# Running humanoid robot

**Who it is for**
- University teams and event sponsors who enter a robot in road races up to the half marathon.
- Each orders one, with its own sensors and race dress, and repairs it at the roadside.

**What it is**
- A two-legged, two-armed robot of adult build that runs in ordinary shoes. We expect to make 60 a year.

**Running**
- Peak load on one foot: 1,750 N at mid-stance, anywhere from under the ankle to the ball, and up to 20 mm toward the outer edge.
- Hip swing and knee: 1,000 degrees per second. The knee folds at least 120 degrees.
- At least 20 minutes of running on a battery. Two people change it on the course within 3 minutes.

**Size and handling**
- Upright height 1.55 to 1.95 m, with everything on it.
- No more than 60 kg ready to run.
- It hangs from a gantry between runs. Any one lifting point must bear 600 N.
- Each hand may carry 0.5 kg. It needn't grasp.

**Safety and surroundings**
- The crew can stop it by hand and from a distance. Either way cuts all drive power.
- Roads at 5 to 35 °C, with dust and spray.
- It will fall. Protect what strikes first, and let the crew renew that protection.

**Must fit**
- Running shoe EU 43.
- The supply voltage of customers' other robots, 48 V.
- Two antennas that customers add, up to 200 g each.

**Cost**
- Making cost under €60,000 each, and no more than €30,000 for tooling in the first year.

**Shop and suppliers**
- We have turning, milling and assembly. Firms nearby offer forging, moulding, sheet work, printing, casting, gear cutting, grinding, heat treatment, coating and circuit boards.

## Design

## What one step asks

At mid-stance the ground pushes roughly toward the hip. With a 380 mm thigh, a 435 mm shin and the knee bent 58°, the knee lies 380 × 435 × sin 58° / 713 = 197 mm off the hip-to-ankle line. 1,750 N then asks 344 N m of it. The ball of the foot is 82 mm ahead of the ankle, which asks 144 N m there, and 20 mm to the side adds 35 N m of roll. These three numbers size the legs.

## Decisions

1. **Gears slow enough to run with.** A strain-wave gear of 50:1 would turn the motor at 8,300 rpm for 1,000°/s, and the leg would feel 6.4 times the rotor inertia of a 19.75:1 gear. I take two planetary stages in one 93-tooth ring. At 19.75:1 the motor turns at 3,290 rpm, and the leg can still yield on landing. There are no brakes.

2. **Four drives for twenty axes.** A drive made for each joint would fit more closely, but the cost aim rules it out. Six large, four medium, six small and four ankle drives share one construction. The motor shell clamps the ring gear and output bearing into the housing, so taking it off bares the gears. Waist, neck, wrists and fingers have no drives, since running doesn't need them.

3. **The knee's motor stays high.** On the knee axis the drive would sit 380 mm below the hip. I put it at 135 mm, where it has an eighth of the swing inertia. A 40 mm crank, a link and a lever on the shin form a parallelogram. The driver limits torque to 372 N m × sin(knee + 20°), so the link never pulls over 9.3 kN. That load acts 10.1 mm from the crank's web and bends the 16 mm pin to about 234 MPa, so crank and pin are one piece of 42CrMo4, hardened and ground at the pin. Two tapered roller bearings carry the knee. A tab in the thigh stops the shin's lever about 1° past straight, so that the knee can't bend backward when the drives are cut. It meets the lever 38 mm off the knee's axis; a stop at the crank would hold the shin only through the link, on an arm of 13 mm. Whether the tab bears the blow when the drives are cut in full swing must be tested.

4. **Two ankle motors pull together.** With one drive for pitch and one for roll, the pitch drive would give 103 × 58 / 54, or about 110 N m, short of 144. So both drives, stacked in the shin, work the heel through two rods. Together they pitch the foot, and against each other they roll it. With the load on the ball and 20 mm outward, the harder-worked drive gives 54 / 2 × (144 / 58 + 35 / 28) = 101 of its 103 N m.

5. **A hip held at both ends.** The roll drives sit behind the pelvis. Each turns a cradle that also runs in a ball bearing in the pelvis's front wall, so the drive's bearing doesn't carry the leg alone. The cradle holds the upright yaw drive, and a yoke below it holds the pitch drive.

6. **Cables that roll instead of stretch.** The hip swings 90° each way. Its 10 mm cable lies in a loop that rolls round the pitch drive in a tray. At the shoulder, 575 mm of flat cable winds like a clock spring through 150° each way. Cables come with their plugs on, and slit grommets close the holes afterwards.

7. **Power from the front.** The 48 V, 15 Ah pack slides into the torso on to a blind-mating dock, behind a door with four screws. A stop button and a radio relay lie in series with the contactor's coil, so either cuts the drives while the computers stay on.

8. **A foot inside a shoe.** A ribbed plate carries the load, and toe and heel fillers give it a foot's shape. Forty stick-on foam pads take falls.

## Joint by joint

| Axis | Asked, N m | Peak given, N m |
|---|---|---|
| Hip roll | 1,750 × (120 + 20 − 70) mm = 123 | 150, limited |
| Hip yaw | steering, to be measured | 94 |
| Hip pitch | 1,750 N may miss the hip by 174 mm | 305, limited |
| Knee | 344 | 357 |
| Ankle pitch | 144 | 221 |
| Ankle roll | 35 | 107, from the same motors |
| Shoulder pitch, roll | about 13, arm straight out (3.8 kg estimated, at 0.28 m) with 0.5 kg in the hand | 34 (limited), 38 |
| Arm twist, elbow | 1.5 for the hand's load, plus the forearm | 25 (limited), 38 |

## Making sixty a year

- **Milled 7075-T6:** pelvis, cradles, yokes, thighs, shins and feet. They need strength at low mass and no tooling. Pockets have radiused corners and open toward the cutter.
- **Turned aluminium:** drive bodies, 1,200 sets a year. Bearing and gear seats are bored in one chucking, so they share an axis.
- **Investment-cast A356:** shoulder and elbow pieces, whose shapes flow from drum to tube. Seats, flanges, ears, spigots and holes are machined.
- **42CrMo4:** knee pins, ankle pins and trunnions, turned from bar.
- **Powder-printed PA12:** the seven torso panels, hands, fillers and cable trays. Seven moulds would break the tooling limit.
- **Powder-printed TPE:** the soft hood over the leg cables' gap.
- **Sheet, plate and tube:** torso frame and arm tubes in 6061, battery tray in folded 5052.
- **Bought:** gear sets, frameless motors, bearings, seals, pack, computers, camera, shoes, stop transmitter and wheeled gantry.

## Order of assembly

1. Build the drives. Screw pelvis to back plate and thighs to inner plates while bare, ream their dowel holes together, and keep the pairs.
2. Fit the pelvis with tray, torso frame, electrics and mast.
3. Bring in the hips from behind. Slide in the front bearings with their trunnions pressed in, and tighten before the retaining compound sets. Add yokes and pitch drives.
4. Stick the filter mats into lower shells and chest panel. Close the shells, slide the hood over the leg cables' gap from behind, and fit pack, door and rear bar.
5. Build each shin with its foot, join it to the thigh, close the inner plate and bolt the leg to the hip.
6. Add race dress and arms.

For service, the race belt comes off and a back hatch with four screws opens on the power board and its fuses. Changing a drive at the roadside must be tried.

## Check against the brief

- **Height:** met, 1,741 mm of at most 1,950 (885 to the hip, 856 above it).
- **Mass:** to be weighed. The budget is 52 kg. A cautious sum of the pieces is about 59 kg, barely inside the limit. The antennas add up to 0.4; above 60, the milled limbs must be lightened.
- **Foot load:** to be tested. At an assumed gear efficiency of 95% the torque sums hold, but the knee has only 13 N m to spare and the harder-worked ankle drive about 2. The ankle motor's peak of 4.25 N m needs proving on a bench. With the load on the ball, the ankle gives way just beyond 20 mm to the side. If either falls short, its motor must grow, though larger drives would thicken the shin. The limbs' fatigue over a race has yet to be worked out.
- **Speed:** rated at 1,000°/s, but not shown. At 3,290 rpm a motor with 6.2 N m at 36 A generates at least √(2/3) × 6.2 / 36 × 345 = 48.5 V, so the pack's nominal 48 V leaves none for torque. The motor needs a faster winding or field weakening, worked out before the test under load.
- **Knee fold:** met, 135° against 120°. Near straight, the limit leaves only 127 N m.
- **Twenty minutes:** to be tested. 720 Wh allows a mean of 2.16 kW. The stride's mean draw, and the knee's effective torque against its rated 116 N m, must be worked out first.
- **Battery change:** to be tested. The inflatable ring hangs before the door and must come off first. With no brakes, the robot slumps on the crew once its drives are cut, so a wheeled gantry comes with each robot, follows it along the course and holds it beforehand; the 3 minutes include that.
- **48 V:** met, by pack and drives alike.
- **0.5 kg in the hand:** to be tested while running. Held straight out to the side, the arm exceeds the roll drive's rated 11.6 N m, so only briefly.
- **Lifting point, 600 N:** met. The eyes lie between the posts, so the nearer post takes 600 × 154 / 168 = 550 N. 550 N × 64 mm over 32 mm puts 1.1 kN in its lower M5 screw, which bears 8 even in grade 8.8. The post bends to 37 MPa of 6061's 240.
- **Two ways to stop:** met. The radio receiver alone would leave the crew only the button, so each robot comes with a hand-held transmitter, and a lost signal opens the relay.
- **Heat, dust and spray:** to be tested. The drives are sealed. Bare, the torso's 90 slots of 22 × 2.6 mm would leave 51 cm² open, and the gap low on its back, where the leg cables leave, another 84 × 25 mm. So 3 mm mats of open-cell foam lie behind the slots, a soft hood covers the gap, and the power board gets a sealing lacquer. Up to 4 mm stays open beside the cables; dust, spray and cooling at 35 °C must be tested with all three, and the pack at 5 °C.
- **Falls:** to be tested. The crew can renew the pads, but hands, mast and rear bar can strike first and have none; they need some before release.
- **Shoe:** met, EU 43: its last is 43 × 6.67 = 287 mm long, the foot 274.
- **Antennas:** missed. The rear bar has a plate at each end, but customers must drill it for their antenna and lay the cable. The buyer has to name the antennas' screw patterns and plugs; from these we must work out the plates' holes and the cables' way into the torso.
- **Cost and tooling:** not costed; both need quotes, with the castings' wax tools included. Shared drives, printed panels and untooled milling serve them. The gantry that comes with each robot counts toward the cost.
- **Leg clearance:** one hip rolled inward can bring leg against leg, so the controller keeps them apart. It also ends the arm's inward twist at 15°, since in mid-stride the hand would strike the thigh at about 20°. An arm rolled inward can strike it too, from about 1° past vertical, so the controller must stop the shoulder's roll before that.

The model below doesn't have the antennas' holes and cables, the power board's lacquer, the pads for hands, mast and rear bar, or the gantry yet; they must follow before release.

design.py (build123d, millimetres) builds the pieces and their assembly, and ends with product, the parts list, where each made piece names the folder of its shop programs. Its other words: bodies: what moves as one, the first standing still; joins: how the copies of a body hold; joints: a tree, each at 0 in the pose drawn; flexible: thin and springy; loops: pins that close a linkage; couples: gears, screws, belts and cables; cables: drawn only; order: each copy with the way it comes from, and how far; show: about six seconds of the product at work; yearly: how many are made in a year; spec: the ratings, loads, sizes and flows of such a product; drives: what moves each axis; tools: tool points with their payload; balances: it walks, flies, swims or balances; tolerances: datums, sizes and fits that matter, by piece. Part 1 of 6:

FILE: design.py
"""Running biped: twenty planetary drives in four sizes, truss thighs with linked knees, two-rod ankles."""
import math
from collections import defaultdict, namedtuple
from functools import cache
from types import SimpleNamespace

from build123d import *


# Skeleton. Each link has its own frame: x forward, y to the left, z up, the origin on its joint.
HIP_HEIGHT, LEAN = 820.4, 4
HIP_Y, LEG_Y, ROLL_Z = 70, 120, 125  # widths
THIGH, SHIN = 380, 435
SHOULDER_Y, SHOULDER_Z = 180, 545
UPPER_ARM, FOREARM = 285, 245
SIDES = {"right": -1, "left": 1}
STRIDE = {
    "right": {"hip pitch": 43, "knee": 50.5, "ankle pitch": 16, "shoulder pitch": -50, "shoulder roll": 20, "arm twist": 0, "elbow": 79},
    "left": {"hip pitch": -6, "knee": 33, "ankle pitch": 9, "shoulder pitch": 44, "shoulder roll": 14, "arm twist": -10, "elbow": 70},
}
# Each joint's own range, but the arm's inward twist ends where the controller stops it, short of the thigh. Within them the controller keeps leg from leg and hand from thigh, and narrows the ankle's roll toward the ends of its pitch
RANGES = {"hip roll": (-25, 25), "hip yaw": (-35, 35), "hip pitch": (-90, 90), "knee": (0, 135), "ankle pitch": (-30, 45), "ankle roll": (-20, 20),
          "shoulder pitch": (-150, 150), "shoulder roll": (-10, 120), "arm twist": (-15, 90), "elbow": (0, 130)}

# Fits, threads and standard parts
PRESS, JOURNAL_FIT, SLIP, BOND, LEAD_IN = 0.04, 0.006, 0.04, 0.06, 0.4  # on the diameter; the chamfer at each seat
SEAT_FIT, SEAT_PLAY = 0.01, 0.03  # a ball or crossed roller bearing's seat in aluminium: so much under its ring if pressed, over it if bonded or sliding
PITCH = {2: 0.4, 2.5: 0.45, 3: 0.5, 4: 0.7, 5: 0.8, 6: 1, 8: 1.25}
CLEAR = {2: 2.4, 2.5: 2.9, 3: 3.4, 4: 4.5, 5: 5.5, 6: 6.6, 8: 9}
CAP_HEAD = {2: 3.8, 2.5: 4.5, 3: 5.5, 4: 7, 5: 8.5, 6: 10, 8: 13}  # ISO 4762
BUTTON_HEAD = {3: 5.7, 4: 7.6, 5: 9.5, 8: 14}  # ISO 7380
GROMMET, WIDE_GROMMET, UNIT_EAR = 12, 22, 3  # the holes that a plug passes and a split bush then closes; the ears of boxed units
TRUNK, LEG_BRANCH, BRANCH, SIGNAL, SUPPLY = 10, 6.5, 6, 3, 8  # cables: 2 x 6, 2 x 2.5 and 2 x 1.5 mm2, each with CAN; signal leads; one core of 16 mm2
FLAT_BRANCH = 3  # a branch with its cores side by side: so thick, and as wide as the round one
CONE_HEAD = 2.24  # ISO 10642, times the thread
BEARINGS = {"688": (8, 10.6, 16, 5), "6802": (15, 17.9, 24, 5), "6904": (20, 25, 37, 9)}  # bore, inner ring, outside, width

# Drive modules: z is the output's axis
RING_TEETH, EFFICIENCY = 93, 0.95  # both stages run in one ring
PLANET_PIN, PLANET_PIN_BORE, SPIDER_ARM, SUN_RIM = 16, 12.5, 18, 5  # in gear modules
PILOT_HEIGHT, LIP, SEAL_WIDTH, WINDING, AIR_GAP = 3, 4, 4, 3, 0.4
BULKHEAD_WEB, BEARING_LIP, BELL_FLANGE, BELL_SPIGOT, BOARD_POST, BOARD, CAP_WALL = 2.5, 1.5, 2, 1.5, 2.5, 1.6, 1.5
SPRING_ROOM, SPRING_WAVES = 1, 3
SPRINGS = {"688": (12, 15.5, 0.25, 1.4, 38), "6802": (19, 23.5, 0.4, 1.65, 84)}  # wave washers: bore, outside, sheet, free height, newtons as fitted
RING_NUT, NUT_PITCH, NUT_SLOT, NUT_SLOT_ANGLES = 3.5, 0.5, (4, 1), range(0, 360, 45)  # the slots' width and depth
NUT_TRAVEL, NUT_RELIEF = 0.75, (0.75, 0.8)  # the carrier's thread runs on so far under the bearing, into a groove so wide and so much smaller
HUB_WALL = 2
NIP, NIP_ROOM = 0.04, 0.3  # the motor shell squeezes ring gear and outer bearing ring by so much; the ring gear stays clear of the housing's step
SPINDLE, SPINDLE_BORE, SPINDLE_ROOT, SPINDLE_BUSH, MAGNET_HEIGHT, SHIELD, BOARD_SCREW = 1.5, 2.5, 8, (4, 3), 2.5, 0.5, 2
MOTOR_POLES, ENCODER_RINGS, ENCODER_HEIGHT = 20, {"688": 11, "6802": 14}, 3.5  # each ring's rim runs close under its sensor, just inside the chip's middle
BOOT, BOOT_SQUEEZE, ROUND_PLUG, ROUND_PLUG_HIGH, GAP_PAD = 1.5, 0.35, 9, 10, (64, 18, -20)  # the gap pad: length, width, and where the transistors stand
# Connectors: depth and width, the socket's height and a straight plug's above it
CONNECTORS = {"Main": dict(socket=(14, 24), socket_high=5, plug_high=14), "Wide": dict(socket=(12, 24), socket_high=5, plug_high=14),
              "Narrow": dict(socket=(6, 14), socket_high=3, plug_high=10), "Twin": dict(socket=(6, 14), socket_high=3, plug_high=ROUND_PLUG_HIGH),
              "Data": dict(socket=(5, 11), socket_high=3, plug_high=6)}
POWER_PINS = {"Main": (6.5, 6.3), "Wide": (8, 5.2), "Narrow": (4.6, 2.8), "Twin": (4.6, 1.8)}  # from the middle, and the plated hole
BRANCH_PIN = (2.6, 2.8)


def drive_sizes(**given):
    """A module's catalogue sizes, and the places along its axis that follow from them."""
    d = SimpleNamespace(**{"kin": given["name"], "sun_teeth": 27, **given})  # kin: the size whose output bearing, nut and seal it takes
    d.planet_teeth, d.ratio = (RING_TEETH - d.sun_teeth) // 2, (1 + RING_TEETH / d.sun_teeth) ** 2
    d.journal, _, d.seat, width = BEARINGS[d.bearing]
    d.rated, d.peak = (torque * d.ratio * EFFICIENCY for torque in d.torques)
    d.nose, d.flange = d.wall + d.mount_screw + 1, d.roller[0] - 2
    d.z_gears = -LIP - d.roller[2]
    d.tie_sunk = d.tie_screw + 0.3
    d.z_split = 2 * d.tie_screw - d.tie_sunk - d.tie_length
    d.z_bulkhead = d.z_gears - d.gear_width
    d.z_stack = d.z_bulkhead - BEARING_LIP - width
    d.z_stack_end = d.z_stack - d.stack
    d.z_shaft_end = d.z_stack_end - width
    d.z_bell = d.z_shaft_end - SPRING_ROOM - BEARING_LIP
    d.z_rim = d.z_bell + BELL_FLANGE
    d.z_board = d.z_bell - BOARD_POST
    d.cap_depth = d.length + d.z_board - BOARD
    d.socket, d.socket_high, _ = CONNECTORS[d.plug].values()
    d.cable_circle = d.outside / 2 + d.cable / 2 + 2
    d.lead_hole = math.ceil(2 * d.lead + 1) / 2
    d.cap_circle = (d.outside + d.stator) / 2
    d.mount_angles = [(k + 0.5) * 360 / d.mount_count for k in range(d.mount_count)]
    d.tie_angles = range(0, 360, 360 // d.tie_count)
    d.out_angles = [k * 360 / d.out_places for k in range(d.out_places) if k % (d.out_places // 2)]
    return d


PIN_ANGLES, CAP_ANGLES, BOARD_ANGLES, PLANET_ANGLES = (0, 180), (45, 135, 225, 315), (60, 180, 300), (0, 90, 180, 270)
# torques and amps: the motor's, rated and at their peak. face: the width of the second stage's teeth. board: its diameter and screw circle. lead_pads: their pitch and hole
# waist: the diameter to which the body is turned down between its threads, and from where to where. hollow: the bore of the output's hub
LARGE = drive_sizes(name="Large", outside=112, waist=(107, -16, -68), length=94, wall=6, pilot=76, seal=72, roller=(60, 90, 13), nut=69, hollow=54, module=0.9, face=11, gear_width=23, ring=93, ring_pilot=90, key=4,
                    bulkhead=99, shrink=0.1, stator=102, stator_bore=76, stack=24, rotor_bore=64, rotor_holes=(41, 17.5), bearing="6802", shank=10,
                    mount_screw=5, mount_count=8, mount_circle=101, mount_length=16, tie_screw=3, tie_count=8, tie_length=30, out_screw=6, out_places=8, out_circle=44, out_thread=13, spigot=24,
                    cap_screw=2.5, cap_length=20, plug="Wide", cable=TRUNK, board=(94, 84), socket_at=37, lead=3.6, lead_pads=(7, 4.2), torques=(6.2, 19), amps=(36, 110), speed=1000)
MEDIUM = drive_sizes(name="Medium", outside=94, waist=(89, -32, -47), length=70, wall=5, pilot=66, seal=62, roller=(50, 80, 13), nut=58, hollow=45, module=0.75, face=5, gear_width=15, ring=80, ring_pilot=75, key=4,
                     bulkhead=81.5, shrink=0.1, stator=84, stator_bore=62, stack=11, rotor_bore=53, rotor_holes=(35, 12), bearing="6802", shank=8,
                     mount_screw=4, mount_count=8, mount_circle=86.5, mount_length=12, tie_screw=3, tie_count=8, tie_length=25, out_screw=5, out_places=12, out_circle=39, out_thread=12.5, spigot=16,
                     cap_screw=2.5, cap_length=16, plug="Narrow", cable=LEG_BRANCH, board=(80, 70), socket_at=33, lead=2, lead_pads=(5.2, 2.8), torques=(1.6, 5), amps=(7, 21), speed=720)
SMALL_OUTPUT = dict(wall=5, pilot=40, seal=37, roller=(30, 41, 10), nut=34.4, hollow=26, key=3, shrink=0.08, rotor_holes=None, bearing="688", shank=5, mount_count=8,
                    tie_screw=2.5, tie_count=4, spigot=12, cap_screw=2, cap_length=16)
SMALL = drive_sizes(name="Small", outside=56, waist=(52, -27, -46), length=68, module=0.4, face=6, gear_width=13, ring=43, ring_pilot=41, bulkhead=46.5, stator=48, stator_bore=30, stack=16, rotor_bore=23,
                    mount_screw=3, mount_circle=48, mount_length=10, tie_length=20, out_screw=3, out_places=10, out_circle=23, out_thread=8,
                    plug="Twin", cable=BRANCH, board=(46, 39), socket_at=17, lead=1.2, lead_pads=(3, 1.4), torques=(0.62, 2), amps=(3.3, 10), speed=860, **SMALL_OUTPUT)
ANKLE = drive_sizes(name="Ankle", kin="Small", outside=60, waist=(56, -32, -68), length=92, module=0.45, sun_teeth=23, face=14, gear_width=25, ring=47.5, ring_pilot=45.5, bulkhead=50.5, stator=52, stator_bore=35, stack=26, rotor_bore=27,
                    mount_screw=4, mount_circle=53, mount_length=12, tie_length=25, out_screw=4, out_places=8, out_circle=21, out_thread=9,
                    plug="Narrow", cable=LEG_BRANCH, board=(50, 43), socket_at=19.5, lead=2, lead_pads=(3.8, 2.1), torques=(1.35, 4.25), amps=(9.5, 30), speed=860, **SMALL_OUTPUT)
SIZES = (LARGE, MEDIUM, SMALL, ANKLE)
# At these joints the driver limits the peak to what the links and bearings beyond bear.
TORQUE_LIMITS = {"hip roll": 150, "hip pitch": 305, "shoulder pitch": 34, "arm twist": 25}

# Pelvis and hips
DECK_Z, DECK, DECK_HALF, DECK_SKIN = 200, 14, 95, 4
ROLL_FACE, BACK_PLATE, PELVIS_FRONT, FRONT_WALL, GUSSET = -70, 11, 78, 14, 20
ROLL_LOBE, TRUNNION_LOBE = 62, 27
DECK_SCREWS, DECK_DOWELS = (-80, -25, 25, 80), (-52, 52)
DECK_POCKETS = [(-40, 22, 43, 76), (-40, -76, 43, -22)]
DECK_TOP_POCKETS = [(-52, -18, -19, 18), (19, -18, 43, 18), (47, -35, 70, 35), (47, 45, 70, 78), (47, -78, 70, -45)]
PELVIS_CABLES, PELVIS_CABLE_Z, SADDLE_Y, SADDLE_Z, SADDLE = (-20, 20), 171, 7.5, 195, 10
SADDLE_HIGH, SADDLE_LIFT, SADDLE_TILT, SADDLE_THROAT, SADDLE_SQUEEZE = 24, 13, 30, 8, 0.4  # its bores stand off the plate, and point down and back
ROLL_FLOAT, TRUNNION_HEAD = 0.3, 4.5  # the float behind the front bearing's outer ring keeps the trunnion's screw from loading the balls
CRADLE_RADIUS, CRADLE_TOWER, CRADLE_FRONT, CRADLE_RIM = 51.5, 31, 62, 98
YAW_OUT_Z, YOKE_RADIUS, YOKE_FACE, YOKE_RING, YOKE_REACH, YOKE_PAD, YOKE_HALF = 70, 62, 48, 38, -26, 8, 40
BODY_PLAY = 0.5  # round a drive's housing
# The leg's trunk rolls in a loop between the pitch drive and a tray. Angles count from the back through the bottom, y from the robot's middle
HIP_LOOP, HIP_LOOP_TURN, HIP_LOOP_Y, HIP_LOOP_RADIUS = 186, 29.5, (29.5, 90.5), 62  # degrees in both runs together and in half the bend; where the runs lie
GUARD_RADIUS, GUARD_WALL, GUARD_LENGTH, GUARD_EDGE = 67.5, 2.5, 72, (1.5, 12)  # the edge that lies inside the thigh's box: its wall and width
GUARD_MIDDLE, GUARD_ARC, GUARD_SCREWS = 130, 88, (-60, -20, 20, 60)
P_CLIP, P_CLIP_SHEET, P_CLIP_REACH, FIXED_CLIP, MOVING_CLIP_X, CLIP_SPACER = 8, 0.5, 12, 22, 6, 4
P_CLIP_HIGH = TRUNK / 2 + 2 * P_CLIP_SHEET

# Thigh: y counts outward from the leg's plane
HIP_HEAD, HEAD_IN, HEAD_OUT, HEAD_FLOOR, HEAD_POCKET = 70, 10, 46, 8, 65.5
KNEE_DRIVE, KNEE_FACE, KNEE_EYE = 135, 29, 31
CHEEK_IN, CHEEK_OUT, INNER_PLATE, THIGH_WALL, WALL_END, THIGH_EDGE = 23, 34, 4, 4, -315, 2.5
THIGH_SWEEP = [(-3, -KNEE_DRIVE, 65), (-150, -290, -138), (0, -THIGH, KNEE_EYE), (-20, -290, 84), (7, -KNEE_DRIVE, 65)]  # circles that its edge wraps
THIGH_TAPER = (-208, -335, 150)  # from, to, blend
TRUSS_UPPER = [[(-63, -36), (-63, -104), (-38, -68)], [(65, -36), (41, -68), (65, -101)]]
TRUSS_LOWER = [[(20, -218), (57, -230), (59, -188)], [(16, -226), (20, -270), (52, -238)], [(25, -275), (53, -286), (55, -245)], [(-20, -204), (5, -272), (11, -221)]]
TRUSS_HOLES, TRUSS_HOLE = [(-29, -67), (31, -67)], 11
TRUNK_HOLE, TRUNK_SLIT = 13, 9  # the trunk is pressed into the rear hole from the window beside it
CHEEK_HOLE, CHEEK_GROOVE, KNEE_BOSS = (36, -332), (22, -346), (49, 1.5)
TRUSS_POCKET = [(-24, -199), (12, -272), (26, -320), (46, -320), (56, -199)]
KNEE_STOP, KNEE_STOP_Y = [(3, -334), (3, -316), (-4, -300), (-11.5, -300), (-13.5, -316), (-8, -337), (-3.2, -342)], (-19, -11.5)  # a tab that the shin's lever meets 1 degree past straight
CRANK_ARCH_Y = 4
CRANK_ARCH = [(-40, -250, 0), (23, -283, 16), (21, -322, 30), (6, -346, 12), (-40, -346, 0)]
FRONT_WINDOWS, FRONT_WINDOW_FLOOR = [(22, -22, 39, 12, 5), (17, -82, 39, -54, 5), (27, -158, 40, -112, 5)], 60
PLATE_SCREWS = [(-42, -89), (-61.5, -151), (-33.5, -204), (-8, -299), (66, -161), (62.5, -238), (57.5, -307)]
PLATE_DOWELS = [(2, -74.5), (60.5, -275)]
PLATE_CLIPS = [(-49, -140, 0.15), (-12, -216, 0.45), (5, -304, 0)]  # x, z and the cable's slope
PLATE_WINDOWS = [[(-4, -203), (4, -245), (46, -235), (48, -184)], [(7, -262), (16, -288), (39, -294), (42, -253)]]
DISC, DISC_SHEET, DISC_CIRCLE, DISC_ANGLES = 134, 1.5, 123, (30, 150, 270)
GRILLE, GRILLE_SLOT, CHEVRONS, GRILLE_TIP = 41, 2, [(11, 7.5), (16.5, 6.5), (22, 5.5), (27.5, 4.5)], [(31.5, 0), (40, -8.5), (40, 8.5)]

# Knee parallelogram
KNEE_CRANK, KNEE_LEVER_ANGLE, KNEE_CRANK_THICK, PIN_ROOT = 40, 20, 8, 1.6
LINK_PIN, LINK_SEAT, LINK_NEEDLES, LINK_SEAL = 16, 22, 12, 3  # full-complement needle bearing HN1612, between two lip seals G 16x22x3
LINK_FIT, LEVER_FIT, PIN_FIT = 0.03, 0.03, 0.01  # under their nominal sizes: the link's eyes (R6), the lever's bore (S7) and both pins (h6)
LINK_WIDTH, THRUST_WASHER = LINK_NEEDLES + 2 * LINK_SEAL, (18, 32, 1)
LINK_WALL, LINK_HALF, LINK_BOW, LINK_FLUTE = 8, 8, 6, (10, 6, -32, -165)  # the flutes: width, depth, from and to
LINK_GAP, LINK_FLOAT = THRUST_WASHER[2] + 0.1, 1  # thrust washers locate the link on the crank's pin; its lower eye floats in the shin's slot
LEVER_PIN_Y = (-21.5, 17.5)
LINK_Y = KNEE_FACE - LARGE.nose - KNEE_CRANK_THICK - LINK_GAP - LINK_WIDTH
CRANK_PIN_TOP = KNEE_CRANK_THICK + LINK_WIDTH + 2 * LINK_GAP
KNEE_PIN, KNEE_SEAT, KNEE_CUP, KNEE_CONE = 20, 37, 9, 12  # tapered roller bearing 32904
CUP_FIT, CUP_Y, KNEE_SPACER, KNEE_SEAL = 0.05, 14, 1.2, 0.3  # the cups are pressed hard into the shin; the spacers then set the play
KNEE_RECESS = CUP_Y + KNEE_CONE + KNEE_SEAL + KNEE_SPACER
KNEE_CAP, END_CAP = 40, 3

# Shin and ankle
SHIN_HALF, BAR_HALF, FORK_HALF, FORK_GAP, FORK_DEPTH, SHIN_EDGE = 22, 13, 23, 15, 42, 2
SHIN_HUB, POD, ANKLE_EYE, LEVER_EYE = 26, 33, 15, 13
ANKLE_DRIVES = {"upper": (83, 1), "lower": (155, -1)}  # below the knee, and the crank's side
SHIN_WAIST = (-196, -228, -352, -380, 40)  # where it narrows and flares, and the blend
SHIN_CHANNELS = [(-9.5, -386, 9.5, -191, 8), (-13, -47, 13, -28, 6.5)]
SHIN_HOLES = [(x, y, z) for y, z in ((SHIN_HALF, -195), (BAR_HALF, -259)) for x in (-13, 0, 13)]
ANKLE_CRANK, ANKLE_CRANK_THICK, ANKLE_CRANK_HUB, ANKLE_CRANK_RECESS = 54, 9, 20, (29, 4)
HEEL_LEVER, HEEL_ANGLE, HEEL_Y = 58, 17, 28  # the rods spread toward the heel, to hold the foot's roll
BALL, BALL_WIDTH, BALL_NECK, BALL_BORE, ROD_EYE, ROD_EYE_WIDTH, ROD_END_REACH = 17, 16, 11, 8, 24, 7, 42
ROD, ROD_START = 12, 26
ROD_LENGTHS = {name: SHIN - depth - 7 for name, (depth, _) in ANKLE_DRIVES.items()}  # from ball to ball: the cranks swing as far up as down
ROD_Y = SHIN_HALF - ANKLE.wall + ANKLE.nose - BALL_WIDTH / 2
HEEL = (-HEEL_LEVER * math.cos(math.radians(HEEL_ANGLE)), HEEL_LEVER * math.sin(math.radians(HEEL_ANGLE)))
CROSS_LONG, CROSS_WIDE, CROSS_ARM = 24, 14, 10  # halves
CROSS_BORE, CROSS_SCREW, ANKLE_BUSH = 10, 5, (12, 14, 20, 9)  # a flanged bush to ISO 3547: bore, outside, flange, length
ANKLE_JOURNAL, ANKLE_HEAD, ANKLE_NECK = ANKLE_BUSH[0] - 0.03, 26, ANKLE_BUSH[3] + 0.4
LUG, LUG_THICK, LUG_SCREWS, HEEL_SCREWS = 14, 8, (-8, 8), [(x, y) for x in (-12, 12) for y in (-13, 13)]
FOOT_Z, FOOT_PLATE, FOOT_RIB = -28, 6, (5, 11)
FOOT_OUTLINE = [(-66, 0, 30), (82, 0, 32)]
TOE_PEGS, HEEL_PEG, TOE_START, HEEL_END, SHOE_WALL = (56, 90), -87, 38, -79, 3
SOLE_ROWS = [(-124, 14, -56, -44), (-116, 30, -63, -33), (-96, 42, -68, -29), (-55, 46, -70, -32), (0, 44, -68, -33), (50, 51, -69, -38), (95, 54, -67, -40),
             (130, 47, -60, -38), (156, 32, -49, -33), (171, 12, -37, -29)]
UPPER_ROWS = [(-112, 12, -42, 0), (-106, 26, -48, 26), (-90, 36, -52, 44), (-55, 41, -54, 42), (0, 41, -55, 38), (45, 45, -55, 20), (90, 48, -52, -2),
              (130, 42, -47, -9), (155, 28, -41, -12), (168, 10, -34, -22)]
MIDSOLE_GROOVE = [(-100, -43), (-75, -43), (-40, -48), (42, -48), (124, -44), (124, -47), (42, -52), (-42, -52), (-76, -47), (-100, -47)]
HEEL_SEAM, TONGUE = [(-100, 8), (-52, -24), (-44, -24), (-47, -22), (-52, -22), (-100, 10)], [(46, 14), (58, 26), (61, 24), (52, 13)]
COLLAR_LINE = [(-92, 60, 0), (-88, 36, 0), (-70, 6, 18), (8, 2, 30), (34, 22, 0), (34, 60, 0)]
THROAT = [(31, 0), (71, 40), (20, 40), (20, 0)]  # open as far as the shin leans
LACES = [(58, 12.5), (66, 8.5), (74, 4.5), (82, 0.5)]
TREAD = [(62, -70), (78, -69), (94, -68), (110, -65.5), (126, -62), (141, -56.5)]

# Torso
TORSO_HALF, SHELL, SEAM, SEAM_Z, SEAM_X, BACK_CORNER, FRONT_CORNER, TORSO_EDGE = 95, 2.5, 0.3, 320, 66, 28, 12, 9
TORSO_ROWS = [(200.5, -86, 78), (270, -99, 80), (340, -103, 82), (410, -103, 82), (480, -100, 81), (545, -92, 75), (612, -74, 58)]  # z, back, front
VENT_COUNT, VENT_PITCH, VENT_WIDTH, VENT_ROWS = 15, 6.8, 2.6, ((238, 260), (265, 287))
FILTER, INLET_FILTER, OUTLET_FILTER, OUTLET_Y = 3, (104, 57, 262.5), (30, 106, 427.6), 62  # the mats: thickness, then width, height and middle; where the chest's slots lie
UPPER_SHELL_SCREWS, LOWER_SHELL_SCREWS = [(-56, 338), (56, 338), (-56, 442), (40, 588)], [(-56, 313), (56, 313)]
PANEL_SEAM, BACK_SEAM_X, SEAM_GROOVE, SIDE_SLOT, CORNER_HOLE = (50, 464), -74, 0.8, (-65, 265, 6, 14), (-92, 309, 4.5)
CHEST_SCREWS, DOOR_SCREWS, DOOR_TOP = (372, 500), (226, 326), 350
HATCH_HALF, HATCH_TOP, HATCH_SCREW_Y, HATCH_SEATS, INSERT = 70, 543, 63, [(-100, 342), (-95, 500)], (4, 5)  # x and z of the seats
FRAME_Y, FRAME, FRAME_HALF, FRAME_TOP, TOP_PLATE, TOP_HALF = 80, 8, 62, 601, 5, 45
FRAME_WINDOWS = [(-52, 320, -6, 404), (6, 320, 52, 404), (-52, 414, -6, 490), (6, 414, 52, 490), (-50, 226, -32, 304), (32, 226, 50, 304)]
FRAME_FEET, TOP_SCREWS, SPINE_SCREWS = (-32, 0, 32), (-32, 32), (368, 409, 460)
FRAME_GROOVE = (-40, 470, 40, 512, 8)  # takes the arm's cable in under the collar
FAN, FAN_THICK, FAN_HOLES, FAN_Z = 50, 10, 40, 262
SPINE, SPINE_Z, SPINE_HOLE = 6, (350.5, 496), (69, 440)
BATTERY, BATTERY_X, TRAY_SHEET, TRAY_HEIGHT, TRAY_X = (128, 128, 146), 4.5, 2, 30, (-56, 66)  # 39 cells 21700 lie lengthwise, their protection behind them
LINER, CUSHION, CUSHION_ROOM = 0.5, (100, 6, 3), 2
TRAY_SCREWS = [(-46, -40), (-46, 40), (56, -40), (56, 40)]
DOCK, DOCK_SCREWS = (10, 36, 40), (-11, 11)
SPINE_WINDOWS = [(-52, 364, 52, 420), (-52, 434, -20, 488), (10, 434, 52, 488)]
# Units on the spine: the side they are on, y and z of the middle, and their size
UNITS = {"Motion computer": (1, 0, 381, (110, 58, 48)), "Navigation computer": (1, 0, 454, (110, 86, 48)), "Contactor": (-1, -42, 472, (50, 40, 38)), "Converter": (-1, 36, 472, (56, 44, 22))}
CHOPPER, CHOPPER_X, CHOPPER_Z = (76, 32, 20), -46, 452  # inside the left frame
POWER_BOARD, POWER_BOARD_Z, POWER_POST = (148, 80), 392, 8
POWER_HOLES = [(s * x, y) for x, y in ((42, -35), (69, 0), (69, 35), (21, 35)) for s in (-1, 1)]
POWER_PORTS = {"right hip": (59, -32), "right leg": (25, -32), "supply": (0, -32), "left leg": (-25, -32), "left hip": (-59, -32),
               "right arm": (45, 32), "host": (0, 32), "left arm": (-45, 32), "chopper": (-56, 10)}
PORT_SIZES = {name: {"supply": "Main", "host": "Data", "hip": "Wide", "leg": "Wide"}.get(name.split()[-1], "Narrow") for name in POWER_PORTS}
IMU, IMU_SCREWS = (36, 36, 14), (-13, 13)
COLLAR, COLLAR_BORE, COLLAR_ROOM, COLLAR_HEIGHT = 108, 88, 101, 8
# The arm's flat cable stands on edge under the collar, and winds like a clock spring. It is tight on the hub 230 degrees one way, and on the wall 210 the other
COIL_LENGTH, COIL_RADII, COIL_START, COIL_WRAP = 575, (26.5, 48.5), 315, 910  # its outer end, and its wrap with the arm hanging, in degrees
COIL_Y, COIL_FLOOR, COIL_WALL, COIL_GRIP, COIL_JAW = TORSO_HALF - SHELL, 4.2, 2, 52, 10
BAR_X, BAR_Z, BAR, BAR_HALF_LENGTH, BAR_POST, EYE_Y, DISH_Y, DISH, DISH_SHEET, DISH_RISER = -126, 558, (28, 26), 165, 20, 70, 150, 56, 2, 10
POST_WIDTH, POST_FOOT, POST_SCREW_Z, POST_BOTTOM = 12, 10, 536, 529
PANEL_X, PANEL_Z, PANEL, SERVICE = -106, 494, (110, 92), (64, 72, 2)
SERVICE_HOLES = {"Stop button": (0, -14, 16), "Radio": (-13, 19, 12), "Power switch": (13, 19, 12)}
NECK_X, NECK_TOP, NECK_BORE, NECK_CIRCLE, PLATFORM, PLATFORM_SHEET = -10, 656, 30, 40, 120, 4
NECK, NECK_FOOT, NECK_SKIRT, SKIRT_SHEET, SKIRT_CIRCLE, SKIRT_ANGLES = 56, 47, 84, 4, 74, (-30, 30)
MAST_HALF, MAST_TOP = 8, 838
MAST_OUTLINE = [(-66, 660, 0), (-14, 660, 0), (-14, 764, 6), (-10, 772, 0), (-10, MAST_TOP, 0), (-44, MAST_TOP, 0), (-66, 826, 4)]
MAST_WINDOWS = [(x0, z0, x1, z1) for x0, x1 in ((-61, -44), (-37, -19)) for z0, z1 in ((670, 712), (718, 765), (771, 820))]
MAST_SCREWS, MAST_CLIP_X, MAST_CLIPS = (-52.5, -28), -40.5, (768, 715)
CAMERA, CAMERA_Z, CAMERA_SCREWS, ANTENNA, ANTENNA_X = (28, 44, 56), 802, (-12, 12), (36, 18), -20
CARD, CARD_SHEET, CARD_X, CARD_Z = (42, 74), 0.5, (-47, 24), 791

# Arms
BARREL, EAR, EAR_FACE, JOINT_CAP, JOINT_CAP_SCREW = 33, 8, 34, 2, 2
WELL, WELL_FLOOR, WELL_PLUG, WELL_LEDGE, DRAIN = 30, 6, 33, 26, 3  # in the shoulder's barrel, over the twist screws
SHOULDER_ROOT, TWIST_Z, ARM_CAP = 42, -44, 10
ARM_TUBE, FOREARM_TUBE, TUBE_WALL, TUBE_PLUG, TUBE_SCREW_IN = 60, 48, 1.5, 14, 6
ELBOW_REACH, ELBOW_NECK_FACE, FOREARM_START = 62, -28, 52
ARM_CABLE_Z, KNUCKLE_CABLE_Z, KNUCKLE_CABLE_HOLE, KNUCKLE_SLOT, KNUCKLE_FLOOR = -156, 53, 10, 29, 11  # each way passes a round plug
CLIP, CLIP_HEIGHT = 10, 5
# Sections of knuckles and necks: z, half along the joint's axis, half across it, fullness, shift along the axis
SHOULDER_ROWS = [(0, 14, 29, 4, -27), (22, 28, 31, 3.2, -13), (44, 38, 35, 2.4, -3), (66, 41, 40, 2, 0), (84, SHOULDER_ROOT, SHOULDER_ROOT, 2, 0)]
ELBOW_ROWS = [(0, 14, 29, 4, -27), (18, 26, 29, 3.6, -15), (34, 33, 29, 3, -7.5), (48, 33, 30, 2.3, -3.5), (ELBOW_REACH, ARM_TUBE / 2, ARM_TUBE / 2, 2, 0)]
SHOULDER_NECK = [(-4, 33, 32, 3.4, 2), (-18, 32, 31.5, 2.8, 1), (-30, 31, 30.5, 2.2, 0), (-42, ARM_TUBE / 2, ARM_TUBE / 2, 2, 0)]
ELBOW_NECK = [(-4, 33, 32, 3.4, 2), (-20, 32, 29, 2.8, 1.5), (-36, 27, 25.5, 2.2, 0.5), (-FOREARM_START, FOREARM_TUBE / 2, FOREARM_TUBE / 2, 2, 0)]
TUBE_ANGLES = (45, 135, 225, 315)
PALM_ROWS = [(-9, 21, 20, 0), (-26, 30, 18, 1), (-48, 37, 16, 2), (-70, 38, 13, 2), (-82, 35, 9, 1)]  # z, half width, half thickness, shift forward
HAND_WALL = 3
HAND_PLATE = [(-17, -13), (-33, -62), (27, -62), (30, -36), (17, -13)]
FINGERS = [[(-26, 0, -72), (-29, -3, -97), (-30, -10, -113), (-30, -19, -123)], [(-8, 1, -74), (-10, -1, -104), (-11, -9, -123), (-11, -19, -134)],
           [(10, 1, -74), (11, -1, -107), (11, -9, -127), (11, -20, -139)], [(28, 0, -72), (31, -2, -102), (32, -9, -122), (32, -19, -134)],
           [(19, -6, -32), (38, -20, -62), (44, -30, -88), (42, -35, -108)]]
FINGER_SECTIONS = [(0, 17), (0.14, 19), (0.28, 17), (0.42, 18), (0.55, 15.5), (0.68, 16.5), (0.8, 14.5), (0.9, 14), (0.96, 11), (1, 4)]  # how far along, and how thick

# Crash pads and decoration
PAD_WIDTH, PAD_HEIGHT, PAD_RIB, RING_PAD = 25, 12, 10, (124, 80, 10)
CHEST_PAD, CHEEK_PAD, INNER_PADS = (64.6, 590, 16), (38, -359, 39), [(25, -332), (-12, -332)]  # x, z and slope
THIGH_PADS = [("Thick pad", 24, 58), ("Long pad", -14, 58), ("Thick pad", 22, 145), ("Thick pad", -14, 145)]  # y, and how far below the knee drive
SHOULDER_PADS = [(-14, 66), (12, 66)]  # along the barrel, and degrees outward from its top
BELT_Z, BELT_TILT, BELT, BELT_BACK = 405, 11, 37, -152
BUBBLES = [(34, 119, 24), (70, 116, 26), (101, 88, 24), (107, 46, 24)]  # x, y, radius
SWIM_X, SWIM_Z, SWIM_LEAN, SWIM_SAG = 194, 322, 24, 18
SWIM_RING, SWIM_TUBE, FILM = (52, 131), 41, 1
WELD, SWIM_WELD = 1.6, 0.35  # the bead of a welded seam, and how far down its sides the ring has one


# ---------------------------------------------------------------- sketches and features
X, Y, Z = Vector(1, 0, 0), Vector(0, 1, 0), Vector(0, 0, 1)
CUT, KEEP = Mode.SUBTRACT, Mode.INTERSECT
Bore = namedtuple("Bore", "kind d depth through head sunk cone fit", defaults=(True, 0, 0, 0, "H7"))


def at(x, y, z, out=Z, clock=None):
    """A place whose z points along out, and whose x points along clock."""
    out = Vector(out)
    return Plane((x, y, z), x_dir=clock if clock is not None else (Y if abs(out.X) > 0.9 else X), z_dir=out).location


def polar(radius, angle):
    return radius * math.cos(math.radians(angle)), radius * math.sin(math.radians(angle))


def circle_of(place, diameter, angles):
    return [place * Pos(*polar(diameter / 2, a)) for a in angles]


def radial(diameter, z, angles=TUBE_ANGLES):
    return [Rot(0, 0, a) * at(diameter / 2, 0, z, X) for a in angles]


def corners(place, a, b):
    return [place * Pos(i * a / 2, j * b / 2) for i in (-1, 1) for j in (-1, 1)]


def flipped(place):
    return place * Rot(180, 0, 0)


def joined(runs):
    """A face from corners, chamfers and arcs (one, two or three points each), with straight lines between them."""
    edges = []
    for run, following in zip(runs, runs[1:] + runs[:1]):
        if len(run) > 1:
            edges.append(Edge.make_three_point_arc(*run) if len(run) == 3 else Edge.make_line(*run))
        if (run[-1] - following[0]).length > 1e-6:
            edges.append(Edge.make_line(run[-1], following[0]))
    face = Face(Wire(edges))
    return face if face.normal_at().Z > 0 else -face


def outline(points, radius=0):
    """A polygon. A third number rounds that corner, or chamfers it if negative."""
    runs = []
    for k, point in enumerate(points):
        r = point[2] if len(point) > 2 else radius
        here = Vector(*point[:2])
        a, b = ((Vector(*points[j % len(points)][:2]) - here).normalized() for j in (k - 1, k + 1))
        half = math.radians(a.get_angle(b)) / 2
        if r > 0:
            runs.append([here + a * (r / math.tan(half)), here + (a + b).normalized() * (r / math.sin(half) - r), here + b * (r / math.tan(half))])
        else:
            runs.append([here - a * r, here - b * r] if r else [here])
    return joined(runs)


def facing(a, b):
    """Which way the straight between two wrapped circles faces."""
    return math.degrees(math.atan2(b[1] - a[1], b[0] - a[0]) - math.acos((a[2] - b[2]) / math.dist(a[:2], b[:2])))


def wrapped(circles):
    """The outline of a band laid anticlockwise round circles (x, y, radius); those of negative radius press it inward."""
    normals = [facing(a, b) for a, b in zip(circles, circles[1:] + circles[:1])]
    runs = []
    for k, (x, y, r) in enumerate(circles):
        start = normals[k - 1]
        turn = (normals[k] - start) % 360 if r > 0 else -((start - normals[k]) % 360)
        runs.append([Vector(x, y) + Vector(*polar(r, start + turn * f)) for f in ((0, 0.5, 1) if r else (0,))])
    return joined(runs)


def oblong(x0, y0, x1, y1, radius=0):
    return outline([(x0, y0), (x1, y0), (x1, y1), (x0, y1)], radius)


def centred(a, b, radius=0, x=0, y=0):
    return oblong(x - a / 2, y - b / 2, x + a / 2, y + b / 2, radius)


def disc(diameter, x=0, y=0):
    return Face(Wire.make_circle(diameter / 2, Plane((x, y, 0))))


def upward(sketch, z0, z1, mode=Mode.ADD):
    """Extrudes a sketch in x and y."""
    extrude(Plane.XY.offset(z0) * sketch, z1 - z0, dir=Z, mode=mode)


def across(sketch, y0, y1, mode=Mode.ADD):
    """Extrudes a sketch in x and z."""
    extrude(Plane.XZ.offset(-y0) * sketch, y1 - y0, dir=Y, mode=mode)


def forward(sketch, x0, x1, mode=Mode.ADD):
    """Extrudes a sketch in y and z."""
    extrude(Plane.YZ.offset(x0) * sketch, x1 - x0, dir=X, mode=mode)


def half_section(profile):
    return Plane.XZ * outline([(p[0] / 2, *p[1:]) for p in profile])


def turned(profile, mode=Mode.ADD):
    """Revolves a profile of (diameter, z) about z."""
    revolve(half_section(profile), Axis.Z, mode=mode)


def sleeve(bore, outside, z0, z1, edge=0):
    turned([(bore, z0, -edge if bore else 0), (outside, z0, -edge), (outside, z1, -edge), (bore, z1, -edge if bore else 0)])


def holes(places, bore):
    """Sinks one kind of hole at each place; z of a place points out of the metal."""
    d, depth = bore.d, bore.depth
    mouth = [(bore.head, 0), (bore.head, -bore.sunk), (d, -bore.sunk)] if bore.sunk else [(bore.cone, 0), (d, (d - bore.cone) / 2)] if bore.cone else [(d, 0)]
    end = [(d, -depth), (0, -depth)]
    if not bore.through:
        core, deeper = (d - PITCH[d], depth + 2 * PITCH[d]) if bore.kind == "tap" else (d - 0.2, depth + 1) if bore.kind == "ream" else (d, depth)
        end = ([(d, -depth), (core, -depth)] if core < d else []) + [(core, -deeper), (0, -deeper - core / 2 / math.tan(math.radians(59)))]
    with Locations(*places):
        add(Solid.revolve(half_section([(0, 0), *mouth, *end]), 360, Axis.Z), mode=CUT)


def drilled(places, d, depth, through=True):
    holes(places, Bore("drill", d, depth, through))


def tapped(places, thread, depth, through=False):
    holes(places, Bore("tap", thread, depth, through))


def reamed(places, d, depth, through=True):
    holes(places, Bore("ream", d, depth, through, cone=d + 2 * LEAD_IN))


def bored(places, d, depth, fit="H7"):
    """A seat with a flat shoulder and a lead-in."""
    holes(places, Bore("seat", d, depth, cone=d + 2 * LEAD_IN, fit=fit))


def cleared(places, thread, depth, sunk=0):
    holes(places, Bore("drill", CLEAR[thread], depth, head=CAP_HEAD[thread] + (0.5 if thread < 4 else 1), sunk=sunk))


def countersunk(places, thread, depth):
    holes(places, Bore("drill", CLEAR[thread], depth, cone=round(CONE_HEAD * thread, 2)))


def drive_seat(d, place, depth=None):
    """Pilot bore and bolt circle for a module whose mounting face lies at place."""
    depth = depth or d.wall
    bored([flipped(place)], d.pilot, depth)
    cleared(circle_of(place * Pos(0, 0, depth), d.mount_circle, d.mount_angles), d.mount_screw, depth, depth - d.wall)


def output_seat(d, place, depth, sunk=0):
    """Pilot, two dowel holes and bolt circle for a module whose output face lies at place."""
    bored([flipped(place)], d.spigot, PILOT_HEIGHT + 0.5)
    reamed(circle_of(flipped(place), d.out_circle, PIN_ANGLES), d.out_screw, depth)
    cleared(circle_of(place * Pos(0, 0, depth), d.out_circle, d.out_angles), d.out_screw, depth, sunk)


def mirrored(make):
    """The right-hand piece of a left-hand one."""
    left = make()
    with BuildPart() as right:
        add(mirror(left, Plane.XZ, mode=Mode.PRIVATE))
    return right.part


def grille(x=0, y=0):
    """Four nests of chevron slots, each with a triangle at its rim."""
    half, quarter = GRILLE_SLOT / 2, [outline(GRILLE_TIP, 1)]
    mitre, side = half * math.tan(math.radians(22.5)), half * math.sqrt(0.5)
    for apex, flat in CHEVRONS:
        tip_y = (math.sqrt(2 * GRILLE ** 2 - (apex - flat) ** 2) - apex + flat) / 2
        tip_x = tip_y + apex - flat
        arm = [(apex + half, flat - mitre, 1), (tip_x + side, tip_y - side, 0.9), (tip_x - side, tip_y + side, 0.9), (apex - half, flat + mitre, 3)]
        quarter.append(outline(arm + [(u, -v, r) for u, v, r in reversed(arm)]))
    return Sketch([Pos(x, y) * Rot(0, 0, a) * slot for a in range(0, 360, 90) for slot in quarter])


def oval(half_a, half_b, fullness=2.0, x=0, y=0):
    """A smooth closed section: an ellipse at fullness 2, nearly square at 6."""
    points = [polar(1, a) for a in range(-90, 270, 15)]
    points = [(u / (s := (abs(u) ** fullness + abs(v) ** fullness) ** (1 / fullness)), v / s) for u, v in points]
    return Face(Wire([Edge.make_spline([Vector(x + half_a * u, y + half_b * v) for u, v in points], periodic=True, parameters=list(range(len(points) + 1)))]))


def lengthwise(rows, fullness):
    """Sections along x from rows of x, half width, bottom and top."""
    return [Plane.YZ.offset(x) * oval(half, (top - bottom) / 2, fullness, 0, (top + bottom) / 2) for x, half, bottom, top in rows]


def rim_edges(part, sketch):
    """The edges in which the side wall of a profile that was extruded across meets its two faces."""
    rim = Plane.XZ * sketch.outer_wire()
    flat = lambda p: Vector(p.X, 0, p.Z)
    return [e for e in part.edges() if (flat(e @ 0) - flat(e @ 0.5)).length > 1e-3 and all(rim.distance_to(flat(e @ t)) < 1e-3 for t in (0.3, 0.6))]


# ---------------------------------------------------------------- drive modules
def ring_keys(d, play=0):
    """Four half-round ribs clock the ring gear and take its torque."""
    return Sketch([wrapped([(*polar(d.ring / 2 - back, a), (d.key - play) / 2) for back in (0, 0.5)]) for a in d.mount_angles[::2]])


def tie_screws(d, z):
    return circle_of(Pos(0, 0, z), d.mount_circle, d.tie_angles)


def housing(d):
    """The gear case. Bearing and ring gear slide in from the back, and the motor shell clamps both against the lip."""
    race, relief, step, c = d.roller[1], 0.5 - LIP, d.z_gears + NIP_ROOM, -LEAD_IN
    ledge = [(d.ring + SEAT_PLAY, step), (race + SEAT_PLAY, step, c)] * (d.ring > race)
    waist, start, _ = d.waist
    flank = [(d.outside, start, c), (waist, start), (waist, d.z_split, c)] if start > d.z_split else [(d.outside, d.z_split, c)]
    with BuildPart() as p:
        turned([(d.seal, PILOT_HEIGHT, c), (d.pilot - SLIP, PILOT_HEIGHT, c), (d.pilot - SLIP, 0), (d.outside, 0, c), *flank, (d.ring + SEAT_PLAY, d.z_split, c), *ledge,
                (race + SEAT_PLAY, -LIP), (race - 4, -LIP), (race - 4, relief), (d.nut + 0.8, relief), (d.nut + 0.8, PILOT_HEIGHT - SEAL_WIDTH), (d.seal, PILOT_HEIGHT - SEAL_WIDTH)])
        upward(ring_keys(d), d.z_split, step, CUT)
        tapped(circle_of(Pos(), d.mount_circle, d.mount_angles), d.mount_screw, d.mount_length - d.wall + 2 * PITCH[d.mount_screw])
        holes(tie_screws(d, 0), Bore("counterbore", CAP_HEAD[d.tie_screw] + 0.5, d.tie_sunk))
        holes([flipped(place) for place in tie_screws(d, d.z_split)], Bore("drill", CLEAR[d.tie_screw], -d.z_split - d.tie_sunk, cone=CLEAR[d.tie_screw] + 0.4))
    return p.part


def motor_shell(d):
    """Centred on the ring gear. With bulkhead, stator and rotor it comes off as one, and lays the gears open."""
    (waist, start, end), c = d.waist, -LEAD_IN
    flank = [(waist, d.z_split, c), (waist, end), (d.outside, end, c)] if start > d.z_split else [(d.outside, d.z_split, c)]
    with BuildPart() as p:
        turned([(d.ring_pilot + SEAT_PLAY, d.z_split, -0.3), *flank, (d.outside, d.z_rim, c), (d.stator, d.z_rim, c), (d.stator, d.z_stack), (d.bulkhead, d.z_stack, -0.3),
                (d.bulkhead, d.z_bulkhead), (d.ring_pilot + SEAT_PLAY, d.z_bulkhead)])
        if start < d.z_split:
            turned([(waist, start), (d.outside + 1, start), (d.outside + 1, end), (waist, end)], CUT)
        tapped(tie_screws(d, d.z_split), d.tie_screw, 2 * d.tie_screw + 0.6)
        tapped(circle_of(at(0, 0, d.z_rim, -Z), d.cap_circle, CAP_ANGLES), d.cap_screw, d.cap_length - d.length - d.z_rim + cap_recess(d) + 1)
    return p.part


def ring_nut(d):
    """Clamps the output bearing's inner ring against the carrier's shoulder. A crown socket takes it by its slots, and strong thread locker keeps it."""
    wide, deep = NUT_SLOT
    with BuildPart() as p:
        sleeve(d.roller[0], d.nut, 0, RING_NUT)
        upward(Sketch([Rot(0, 0, a) * oblong(d.roller[0] / 2 - 1, -wide / 2, d.nut / 2 + 1, wide / 2) for a in NUT_SLOT_ANGLES]), RING_NUT - deep, RING_NUT, CUT)
    return p.part


def cap_recess(d):
    """How deep the cap's screw heads lie."""
    return d.cap_screw + 0.5


def bulkhead(d):
    """Shuts the grease in with the gears, and carries the front rotor bearing."""
    top, hub, c = d.z_bulkhead, d.z_stack, -LEAD_IN
    with BuildPart() as p:
        turned([(d.seat - 3, top), (d.bulkhead + d.shrink, top, c), (d.bulkhead + d.shrink, top - BULKHEAD_WEB), (d.seat + 5, top - BULKHEAD_WEB), (d.seat + 5, hub, c),
                (d.seat + SEAT_PLAY, hub, c), (d.seat + SEAT_PLAY, top - BEARING_LIP), (d.seat - 3, top - BEARING_LIP)])
    return p.part

def rotor_shaft(d):
    """Hollow, for the sun's knurled shank and the output encoder's spindle and bush; the magnet ring is bonded on its disc."""
    front, shoulder, journal, c = d.z_bulkhead - BEARING_LIP, d.journal + 2.4, d.journal + JOURNAL_FIT, -LEAD_IN
    disc_front, disc_back = d.z_stack - d.stack / 4, d.z_stack_end + d.stack / 4
    with BuildPart() as p:
        turned([(0, front), (journal, front, c), (journal, d.z_stack), (shoulder, d.z_stack), (shoulder, disc_front), (d.rotor_bore - BOND, disc_front, c), (d.rotor_bore - BOND, disc_back),
                (shoulder, disc_back), (shoulder, d.z_stack_end), (journal, d.z_stack_end), (journal, d.z_shaft_end, c), (0, d.z_shaft_end)])
        drilled([Pos(0, 0, front)], d.shank + 0.3, front - d.z_stack, through=False)  # the press must not swell the journal
        reamed([Pos(0, 0, front)], d.shank, front - d.z_stack_end - 1, through=False)
        reamed([at(0, 0, d.z_shaft_end, -Z)], SPINDLE_BUSH[0], d.z_stack_end + 1 - d.z_shaft_end)
        if d.rotor_holes:
            drilled(circle_of(Pos(0, 0, disc_front), d.rotor_holes[0], range(0, 360, 60)), d.rotor_holes[1], d.stack / 2)
    return p.part


def end_bell(d):
    """Carries the rear rotor bearing, which slides in its seat before a spring, and the driver board on three posts."""
    hub, seat, floor, c, circle = d.z_stack_end, d.seat + SEAT_PLAY, d.z_shaft_end - SPRING_ROOM, -LEAD_IN, d.board[1]
    with BuildPart() as p:
        turned([(seat, hub, c), (d.seat + 5, hub, c), (d.seat + 5, d.z_rim + BELL_SPIGOT), (d.stator - SLIP, d.z_rim + BELL_SPIGOT, c), (d.stator - SLIP, d.z_rim),
                (d.outside, d.z_rim), (d.outside, d.z_bell), (SPRINGS[d.bearing][0], d.z_bell), (SPRINGS[d.bearing][0], floor), (seat, floor)])
        upward(Sketch([disc(5, *polar(circle / 2, a)) for a in BOARD_ANGLES]), d.z_board, d.z_bell)
        tapped(circle_of(at(0, 0, d.z_board, -Z), circle, BOARD_ANGLES), BOARD_SCREW, BOARD_POST + BELL_FLANGE + BELL_SPIGOT, through=True)
        cleared(circle_of(at(0, 0, d.z_bell, -Z), d.cap_circle, CAP_ANGLES), d.cap_screw, BELL_FLANGE)
        drilled([at(x, y, d.z_bell, -Z) for x, y in phase_leads(d)], d.lead_hole, BELL_FLANGE + BELL_SPIGOT)
    return p.part


def preload_spring(code):
    """A wave washer behind a bearing's outer ring, drawn a tenth into the ring and a tenth into the bell."""
    bore, outside, sheet, _, _ = SPRINGS[code]
    middle, swing = -(SPRING_ROOM + sheet) / 2, (SPRING_ROOM - sheet) / 2 + 0.1
    wave = lambda d: Edge.make_spline([Vector(*polar(d / 2, a), middle + polar(swing, SPRING_WAVES * a)[0]) for a in range(0, 360, 15)], periodic=True)
    with BuildPart() as p:
        add(Solid.extrude(Face.make_surface_from_curves(wave(outside), wave(bore)), Z * sheet))
    return p.part


def lead_radius(d):
    return d.stator_bore / 2 + 3.5


def phase_leads(d):
    """Where the three leads of the motor rise to the board."""
    return [(k * d.lead_pads[0], lead_radius(d)) for k in (-1, 0, 1)]


def lead_sleeve(d):
    return ring(d.lead, d.lead_hole + 0.1, -1, BELL_FLANGE + BELL_SPIGOT + 0.5)


def plug_window(d, more=0):
    """The opening in a cap, about the socket's middle: the twin socket fills it, or the moulded boot of the angled plug."""
    if d is SMALL:
        return wrapped([(0, y, ROUND_PLUG / 2 + 0.5 + more) for y in twin_seats()])
    deep, half = (side / 2 + BOOT + more for side in d.socket)
    return oblong(-deep, -half, d.cable_circle + d.cable / 2 + 1 - d.socket_at, half, 2.5 + more)


def twin_seats():
    return [s * (ROUND_PLUG + 1) / 2 for s in (-1, 1)]


def drive_cap(d):
    back, head = -d.length, CAP_HEAD[d.cap_screw] / 2 + 0.3
    with BuildPart() as p:
        turned([(d.stator, d.z_bell), (d.outside, d.z_bell, -LEAD_IN), (d.outside, back, -1), (0, back), (0, back + CAP_WALL), (d.stator, back + CAP_WALL, -d.cap_screw - 0.5)])
        upward(Pos(d.socket_at, 0) * plug_window(d), back, d.z_board - BOARD, CUT)
        upward(Sketch([wrapped([(*polar(d.cap_circle / 2, a), head), (*polar(d.outside, a), head)]) for a in CAP_ANGLES]), back, back + cap_recess(d), CUT)
        cleared(circle_of(at(0, 0, back + cap_recess(d), -Z), d.cap_circle, CAP_ANGLES), d.cap_screw, d.z_bell - back - cap_recess(d))
        if d is LARGE:
            tapped(circle_of(at(0, 0, back, -Z), d.cap_circle, [s * a for a in (FIXED_CLIP, *(GUARD_MIDDLE + a for a in GUARD_SCREWS)) for s in (-1, 1)]), d.cap_screw, 8)
    return p.part


def driver_board(d):
    (across_, circle), (far, pin) = d.board, POWER_PINS[d.plug]
    with BuildPart() as p:
        upward(disc(across_), 0, BOARD)
        upward(Sketch([disc(pin, d.socket_at, s * far) for s in (-1, 1)] + [disc(d.lead_pads[1], x, -y) for x, y in phase_leads(d)]), 0, BOARD, CUT)
        if d is LARGE:
            upward(disc(BRANCH_PIN[1], d.socket_at + BRANCH_PIN[0]), 0, BOARD, CUT)
        drilled(circle_of(Pos(0, 0, BOARD), circle, BOARD_ANGLES), 2.2, BOARD)
    return p.part


def make_gap_pad():
    """Leads the heat of the large board's transistors into the end bell; drawn as squeezed."""
    with BuildPart() as p:
        upward(centred(*GAP_PAD[:2], 1), 0, BOARD_POST)
    return p.part


def keyed(a, b):
    """A connector's section, with one corner cut as its key."""
    return outline([(-a / 2, -b / 2), (a / 2, -b / 2), (a / 2, b / 2, -1.2), (-a / 2, b / 2)])


def socket(name):
    (a, b), height, _ = CONNECTORS[name].values()
    with BuildPart() as p:
        upward(centred(a, b), 0, height)
        upward(keyed(a - 1.6, b - 1.6), 1, height, CUT)
    return p.part


def plug(name):
    (a, b), height, head = CONNECTORS[name].values()
    with BuildPart() as p:
        upward(keyed(a - 1.6, b - 1.6), 1, height)
        upward(centred(a + 2, b, 2), height, height + head)
    return p.part


def drive_plug(d):
    """Moulded on to the loom, which is spliced inside it. Its soft boot shuts the cap, and its head takes two cables beside the rim."""
    a, b = d.socket
    with BuildPart() as p:
        upward(plug_window(d, BOOT_SQUEEZE), 0, d.cap_depth)
        upward(centred(a, b) - keyed(a - 1.6, b - 1.6), 0, d.socket_high, CUT)
        upward(centred(a, b), 0, 1, CUT)
    return p.part


def make_twin_socket():
    """In and out for an arm's cables; the soft collar of its head shuts the cap."""
    with BuildPart() as p:
        upward(centred(*SMALL.socket), 0, SMALL.socket_high)
        upward(plug_window(SMALL, BOOT_SQUEEZE), SMALL.socket_high, SMALL.cap_depth)
        upward(Sketch([Pos(0, y) * round_nose() for y in twin_seats()]), SMALL.socket_high + 0.5, SMALL.cap_depth, CUT)
    return p.part


def round_nose():
    """A flat keys it."""
    return disc(ROUND_PLUG - 1.5) & centred(ROUND_PLUG, ROUND_PLUG, 0, 1.5)


def round_plug(high):
    with BuildPart() as p:
        sleeve(0, ROUND_PLUG, 0, high, 0.5)
        upward(round_nose(), SMALL.socket_high + 0.5 - SMALL.cap_depth, 0)
    return p.part


def stator(d):
    with BuildPart() as p:
        sleeve(d.stator_bore, d.stator - BOND, d.z_stack_end, d.z_stack, 0.3)
        turned([(d.stator_bore + 2, d.z_stack + WINDING, 1.5), (d.bulkhead - 3, d.z_stack + WINDING, 1.5),
                (d.bulkhead - 3, d.z_stack_end - WINDING, 1.5), (d.stator_bore + 2, d.z_stack_end - WINDING, 1.5)])
    return p.part


def ring(bore, outside, z0, z1, edge=0):
    with BuildPart() as p:
        sleeve(bore, outside, z0, z1, edge)
    return p.part


def rotor(d):
    return ring(d.rotor_bore, d.stator_bore - 2 * AIR_GAP, d.z_stack_end, d.z_stack)


def seal(d):
    """Drawn free: its rubber rim is larger than the seat, and its lip smaller than the shaft."""
    low, rim, lip = PILOT_HEIGHT - SEAL_WIDTH, d.seal + 0.25, d.flange - 0.5
    with BuildPart() as p:
        turned([(rim, PILOT_HEIGHT), (rim, low), (d.seal - 2, low), (d.seal - 2, PILOT_HEIGHT - 1.5), (lip, low + 1), (lip, low + 2), (lip + 2, PILOT_HEIGHT)])
    return p.part


def roller_inner(d):
    return ring(d.roller[0], sum(d.roller[:2]) / 2 - 0.1, d.z_gears, -LIP, 0.3)


def roller_outer(d):
    return ring(sum(d.roller[:2]) / 2, d.roller[1], d.z_gears, -LIP, 0.3)


def gear_rows(d):
    """Where the planets of the second and of the first stage begin and end."""
    front, back = d.z_gears - d.gear_width / 8 - 0.5, d.z_bulkhead + 0.5
    return front, front - d.face, back + 0.45 * (front - d.face - back), back


def ring_gear(d):
    """Drawn to its pitch circle. Its lip presses on the output bearing; its shoulder is ground to measure, to give the nip."""
    front, pitch, lip, shoulder = gear_rows(d)[0] + 0.5, RING_TEETH * d.module + 0.1, d.roller[1] - 4, d.z_split - NIP
    with BuildPart() as p:
        turned([(0, d.z_gears), (d.ring, d.z_gears, -0.3), (d.ring, shoulder), (d.ring_pilot, shoulder), (d.ring_pilot, d.z_bulkhead + NIP_ROOM, -0.3), (0, d.z_bulkhead + NIP_ROOM)])
        upward(ring_keys(d, SEAT_PLAY), shoulder, d.z_gears - NIP_ROOM)
        turned([(0, d.z_gears), (lip, d.z_gears), (lip, front), (pitch, front), (pitch, d.z_bulkhead), (0, d.z_bulkhead)], CUT)
    return p.part


def carrier(d):
    """The output: a hollow hub with pilot, two dowels and the ring nut's thread, and the planets, drawn to their pitch circles, on hollow pins."""
    front, second, first, back = gear_rows(d)
    orbit, bore, cheek = (d.sun_teeth + d.planet_teeth) * d.module / 2, d.roller[0], front + 0.5
    planets = lambda teeth: Sketch([disc(teeth * d.module, *polar(orbit, a)) for a in PLANET_ANGLES])
    thread_end, seat_end, groove = -LIP - NUT_TRAVEL, -LIP - NUT_TRAVEL - NUT_RELIEF[0], bore - NUT_RELIEF[1]
    mouth, chamber, throat = math.floor(2 * orbit - SPIDER_ARM * d.module), d.hollow, d.out_circle - d.out_screw - 3
    ledge, web, root = d.nose - d.out_thread - HUB_WALL, d.nose - HUB_WALL, spindle_top(d) - SPINDLE_ROOT
    with BuildPart() as p:
        turned([(0, d.nose + PILOT_HEIGHT), (d.spigot - SLIP, d.nose + PILOT_HEIGHT, -LEAD_IN), (d.spigot - SLIP, d.nose), (d.flange, d.nose, -LEAD_IN), (d.flange, RING_NUT - LIP), (bore, RING_NUT - LIP),
                (bore, thread_end), (groove, thread_end), (groove, seat_end), (bore + SEAT_FIT, seat_end, -0.2), (bore + SEAT_FIT, d.z_gears), (d.nut, d.z_gears), (d.nut, cheek),
                (mouth, cheek), (mouth, d.z_gears + 1), (chamber, d.z_gears + 1, 1.5), (chamber, ledge, 3), (throat, ledge), (throat, web, 1), (3 * SPINDLE, web), (3 * SPINDLE, root),
                (SPINDLE + BOND, root, -LEAD_IN), (SPINDLE + BOND, spindle_top(d)), (0, spindle_top(d))])
        upward(planets(PLANET_PIN), back, cheek)
        upward(planets(d.planet_teeth), second, front)
        for a in PLANET_ANGLES[:2]:
            upward(wrapped([(*polar(s * orbit, a), SPIDER_ARM * d.module / 2) for s in (-1, 1)]), first + 0.3, second - 0.3)
        sleeve(0, d.sun_teeth * d.module - 0.1, first + 0.3, front)  # the second sun and the first stage turn on their own
        upward(planets(d.planet_teeth), back, first)
        upward(planets(PLANET_PIN_BORE) + disc((d.sun_teeth - 2 * SUN_RIM) * d.module), back, front, CUT)
        upward(Sketch([disc(d.out_screw - 0.02, *polar(d.out_circle / 2, a)) for a in PIN_ANGLES]), d.nose, d.nose + d.out_screw + 1)
        drilled(circle_of(Pos(0, 0, d.nose), d.out_circle, d.out_angles), d.out_screw, d.out_thread)
    return p.part


def sun(d):
    """Pressed into the rotor shaft, up to its collar, when the motor is built."""
    _, _, first, back = gear_rows(d)
    pitch, collar, stop, end = d.sun_teeth * d.module - 0.1, d.shank + 2, d.z_bulkhead - BEARING_LIP, d.z_stack_end + 2
    with BuildPart() as p:
        turned([(SPINDLE_BORE, first, -0.6), (pitch, first), (pitch, back), (collar, back), (collar, stop), (d.shank + PRESS, stop), (d.shank + PRESS, end, -LEAD_IN), (SPINDLE_BORE, end)])
    return p.part


def spindle_top(d):
    return d.nose + PILOT_HEIGHT - 1


def spindle(d):
    """Brings the output's angle through the hollow rotor to the board. Its bond sets while the bush holds its far end true."""
    return ring(0, SPINDLE, d.z_shaft_end - MAGNET_HEIGHT - 0.3, spindle_top(d))


def make_spindle_bush():
    """Its end stands out of the rotor shaft, and centres the encoder ring."""
    return ring(SPINDLE + 0.03, SPINDLE_BUSH[0] + 0.02, -SHIELD, SPINDLE_BUSH[1] - SHIELD, 0.2)
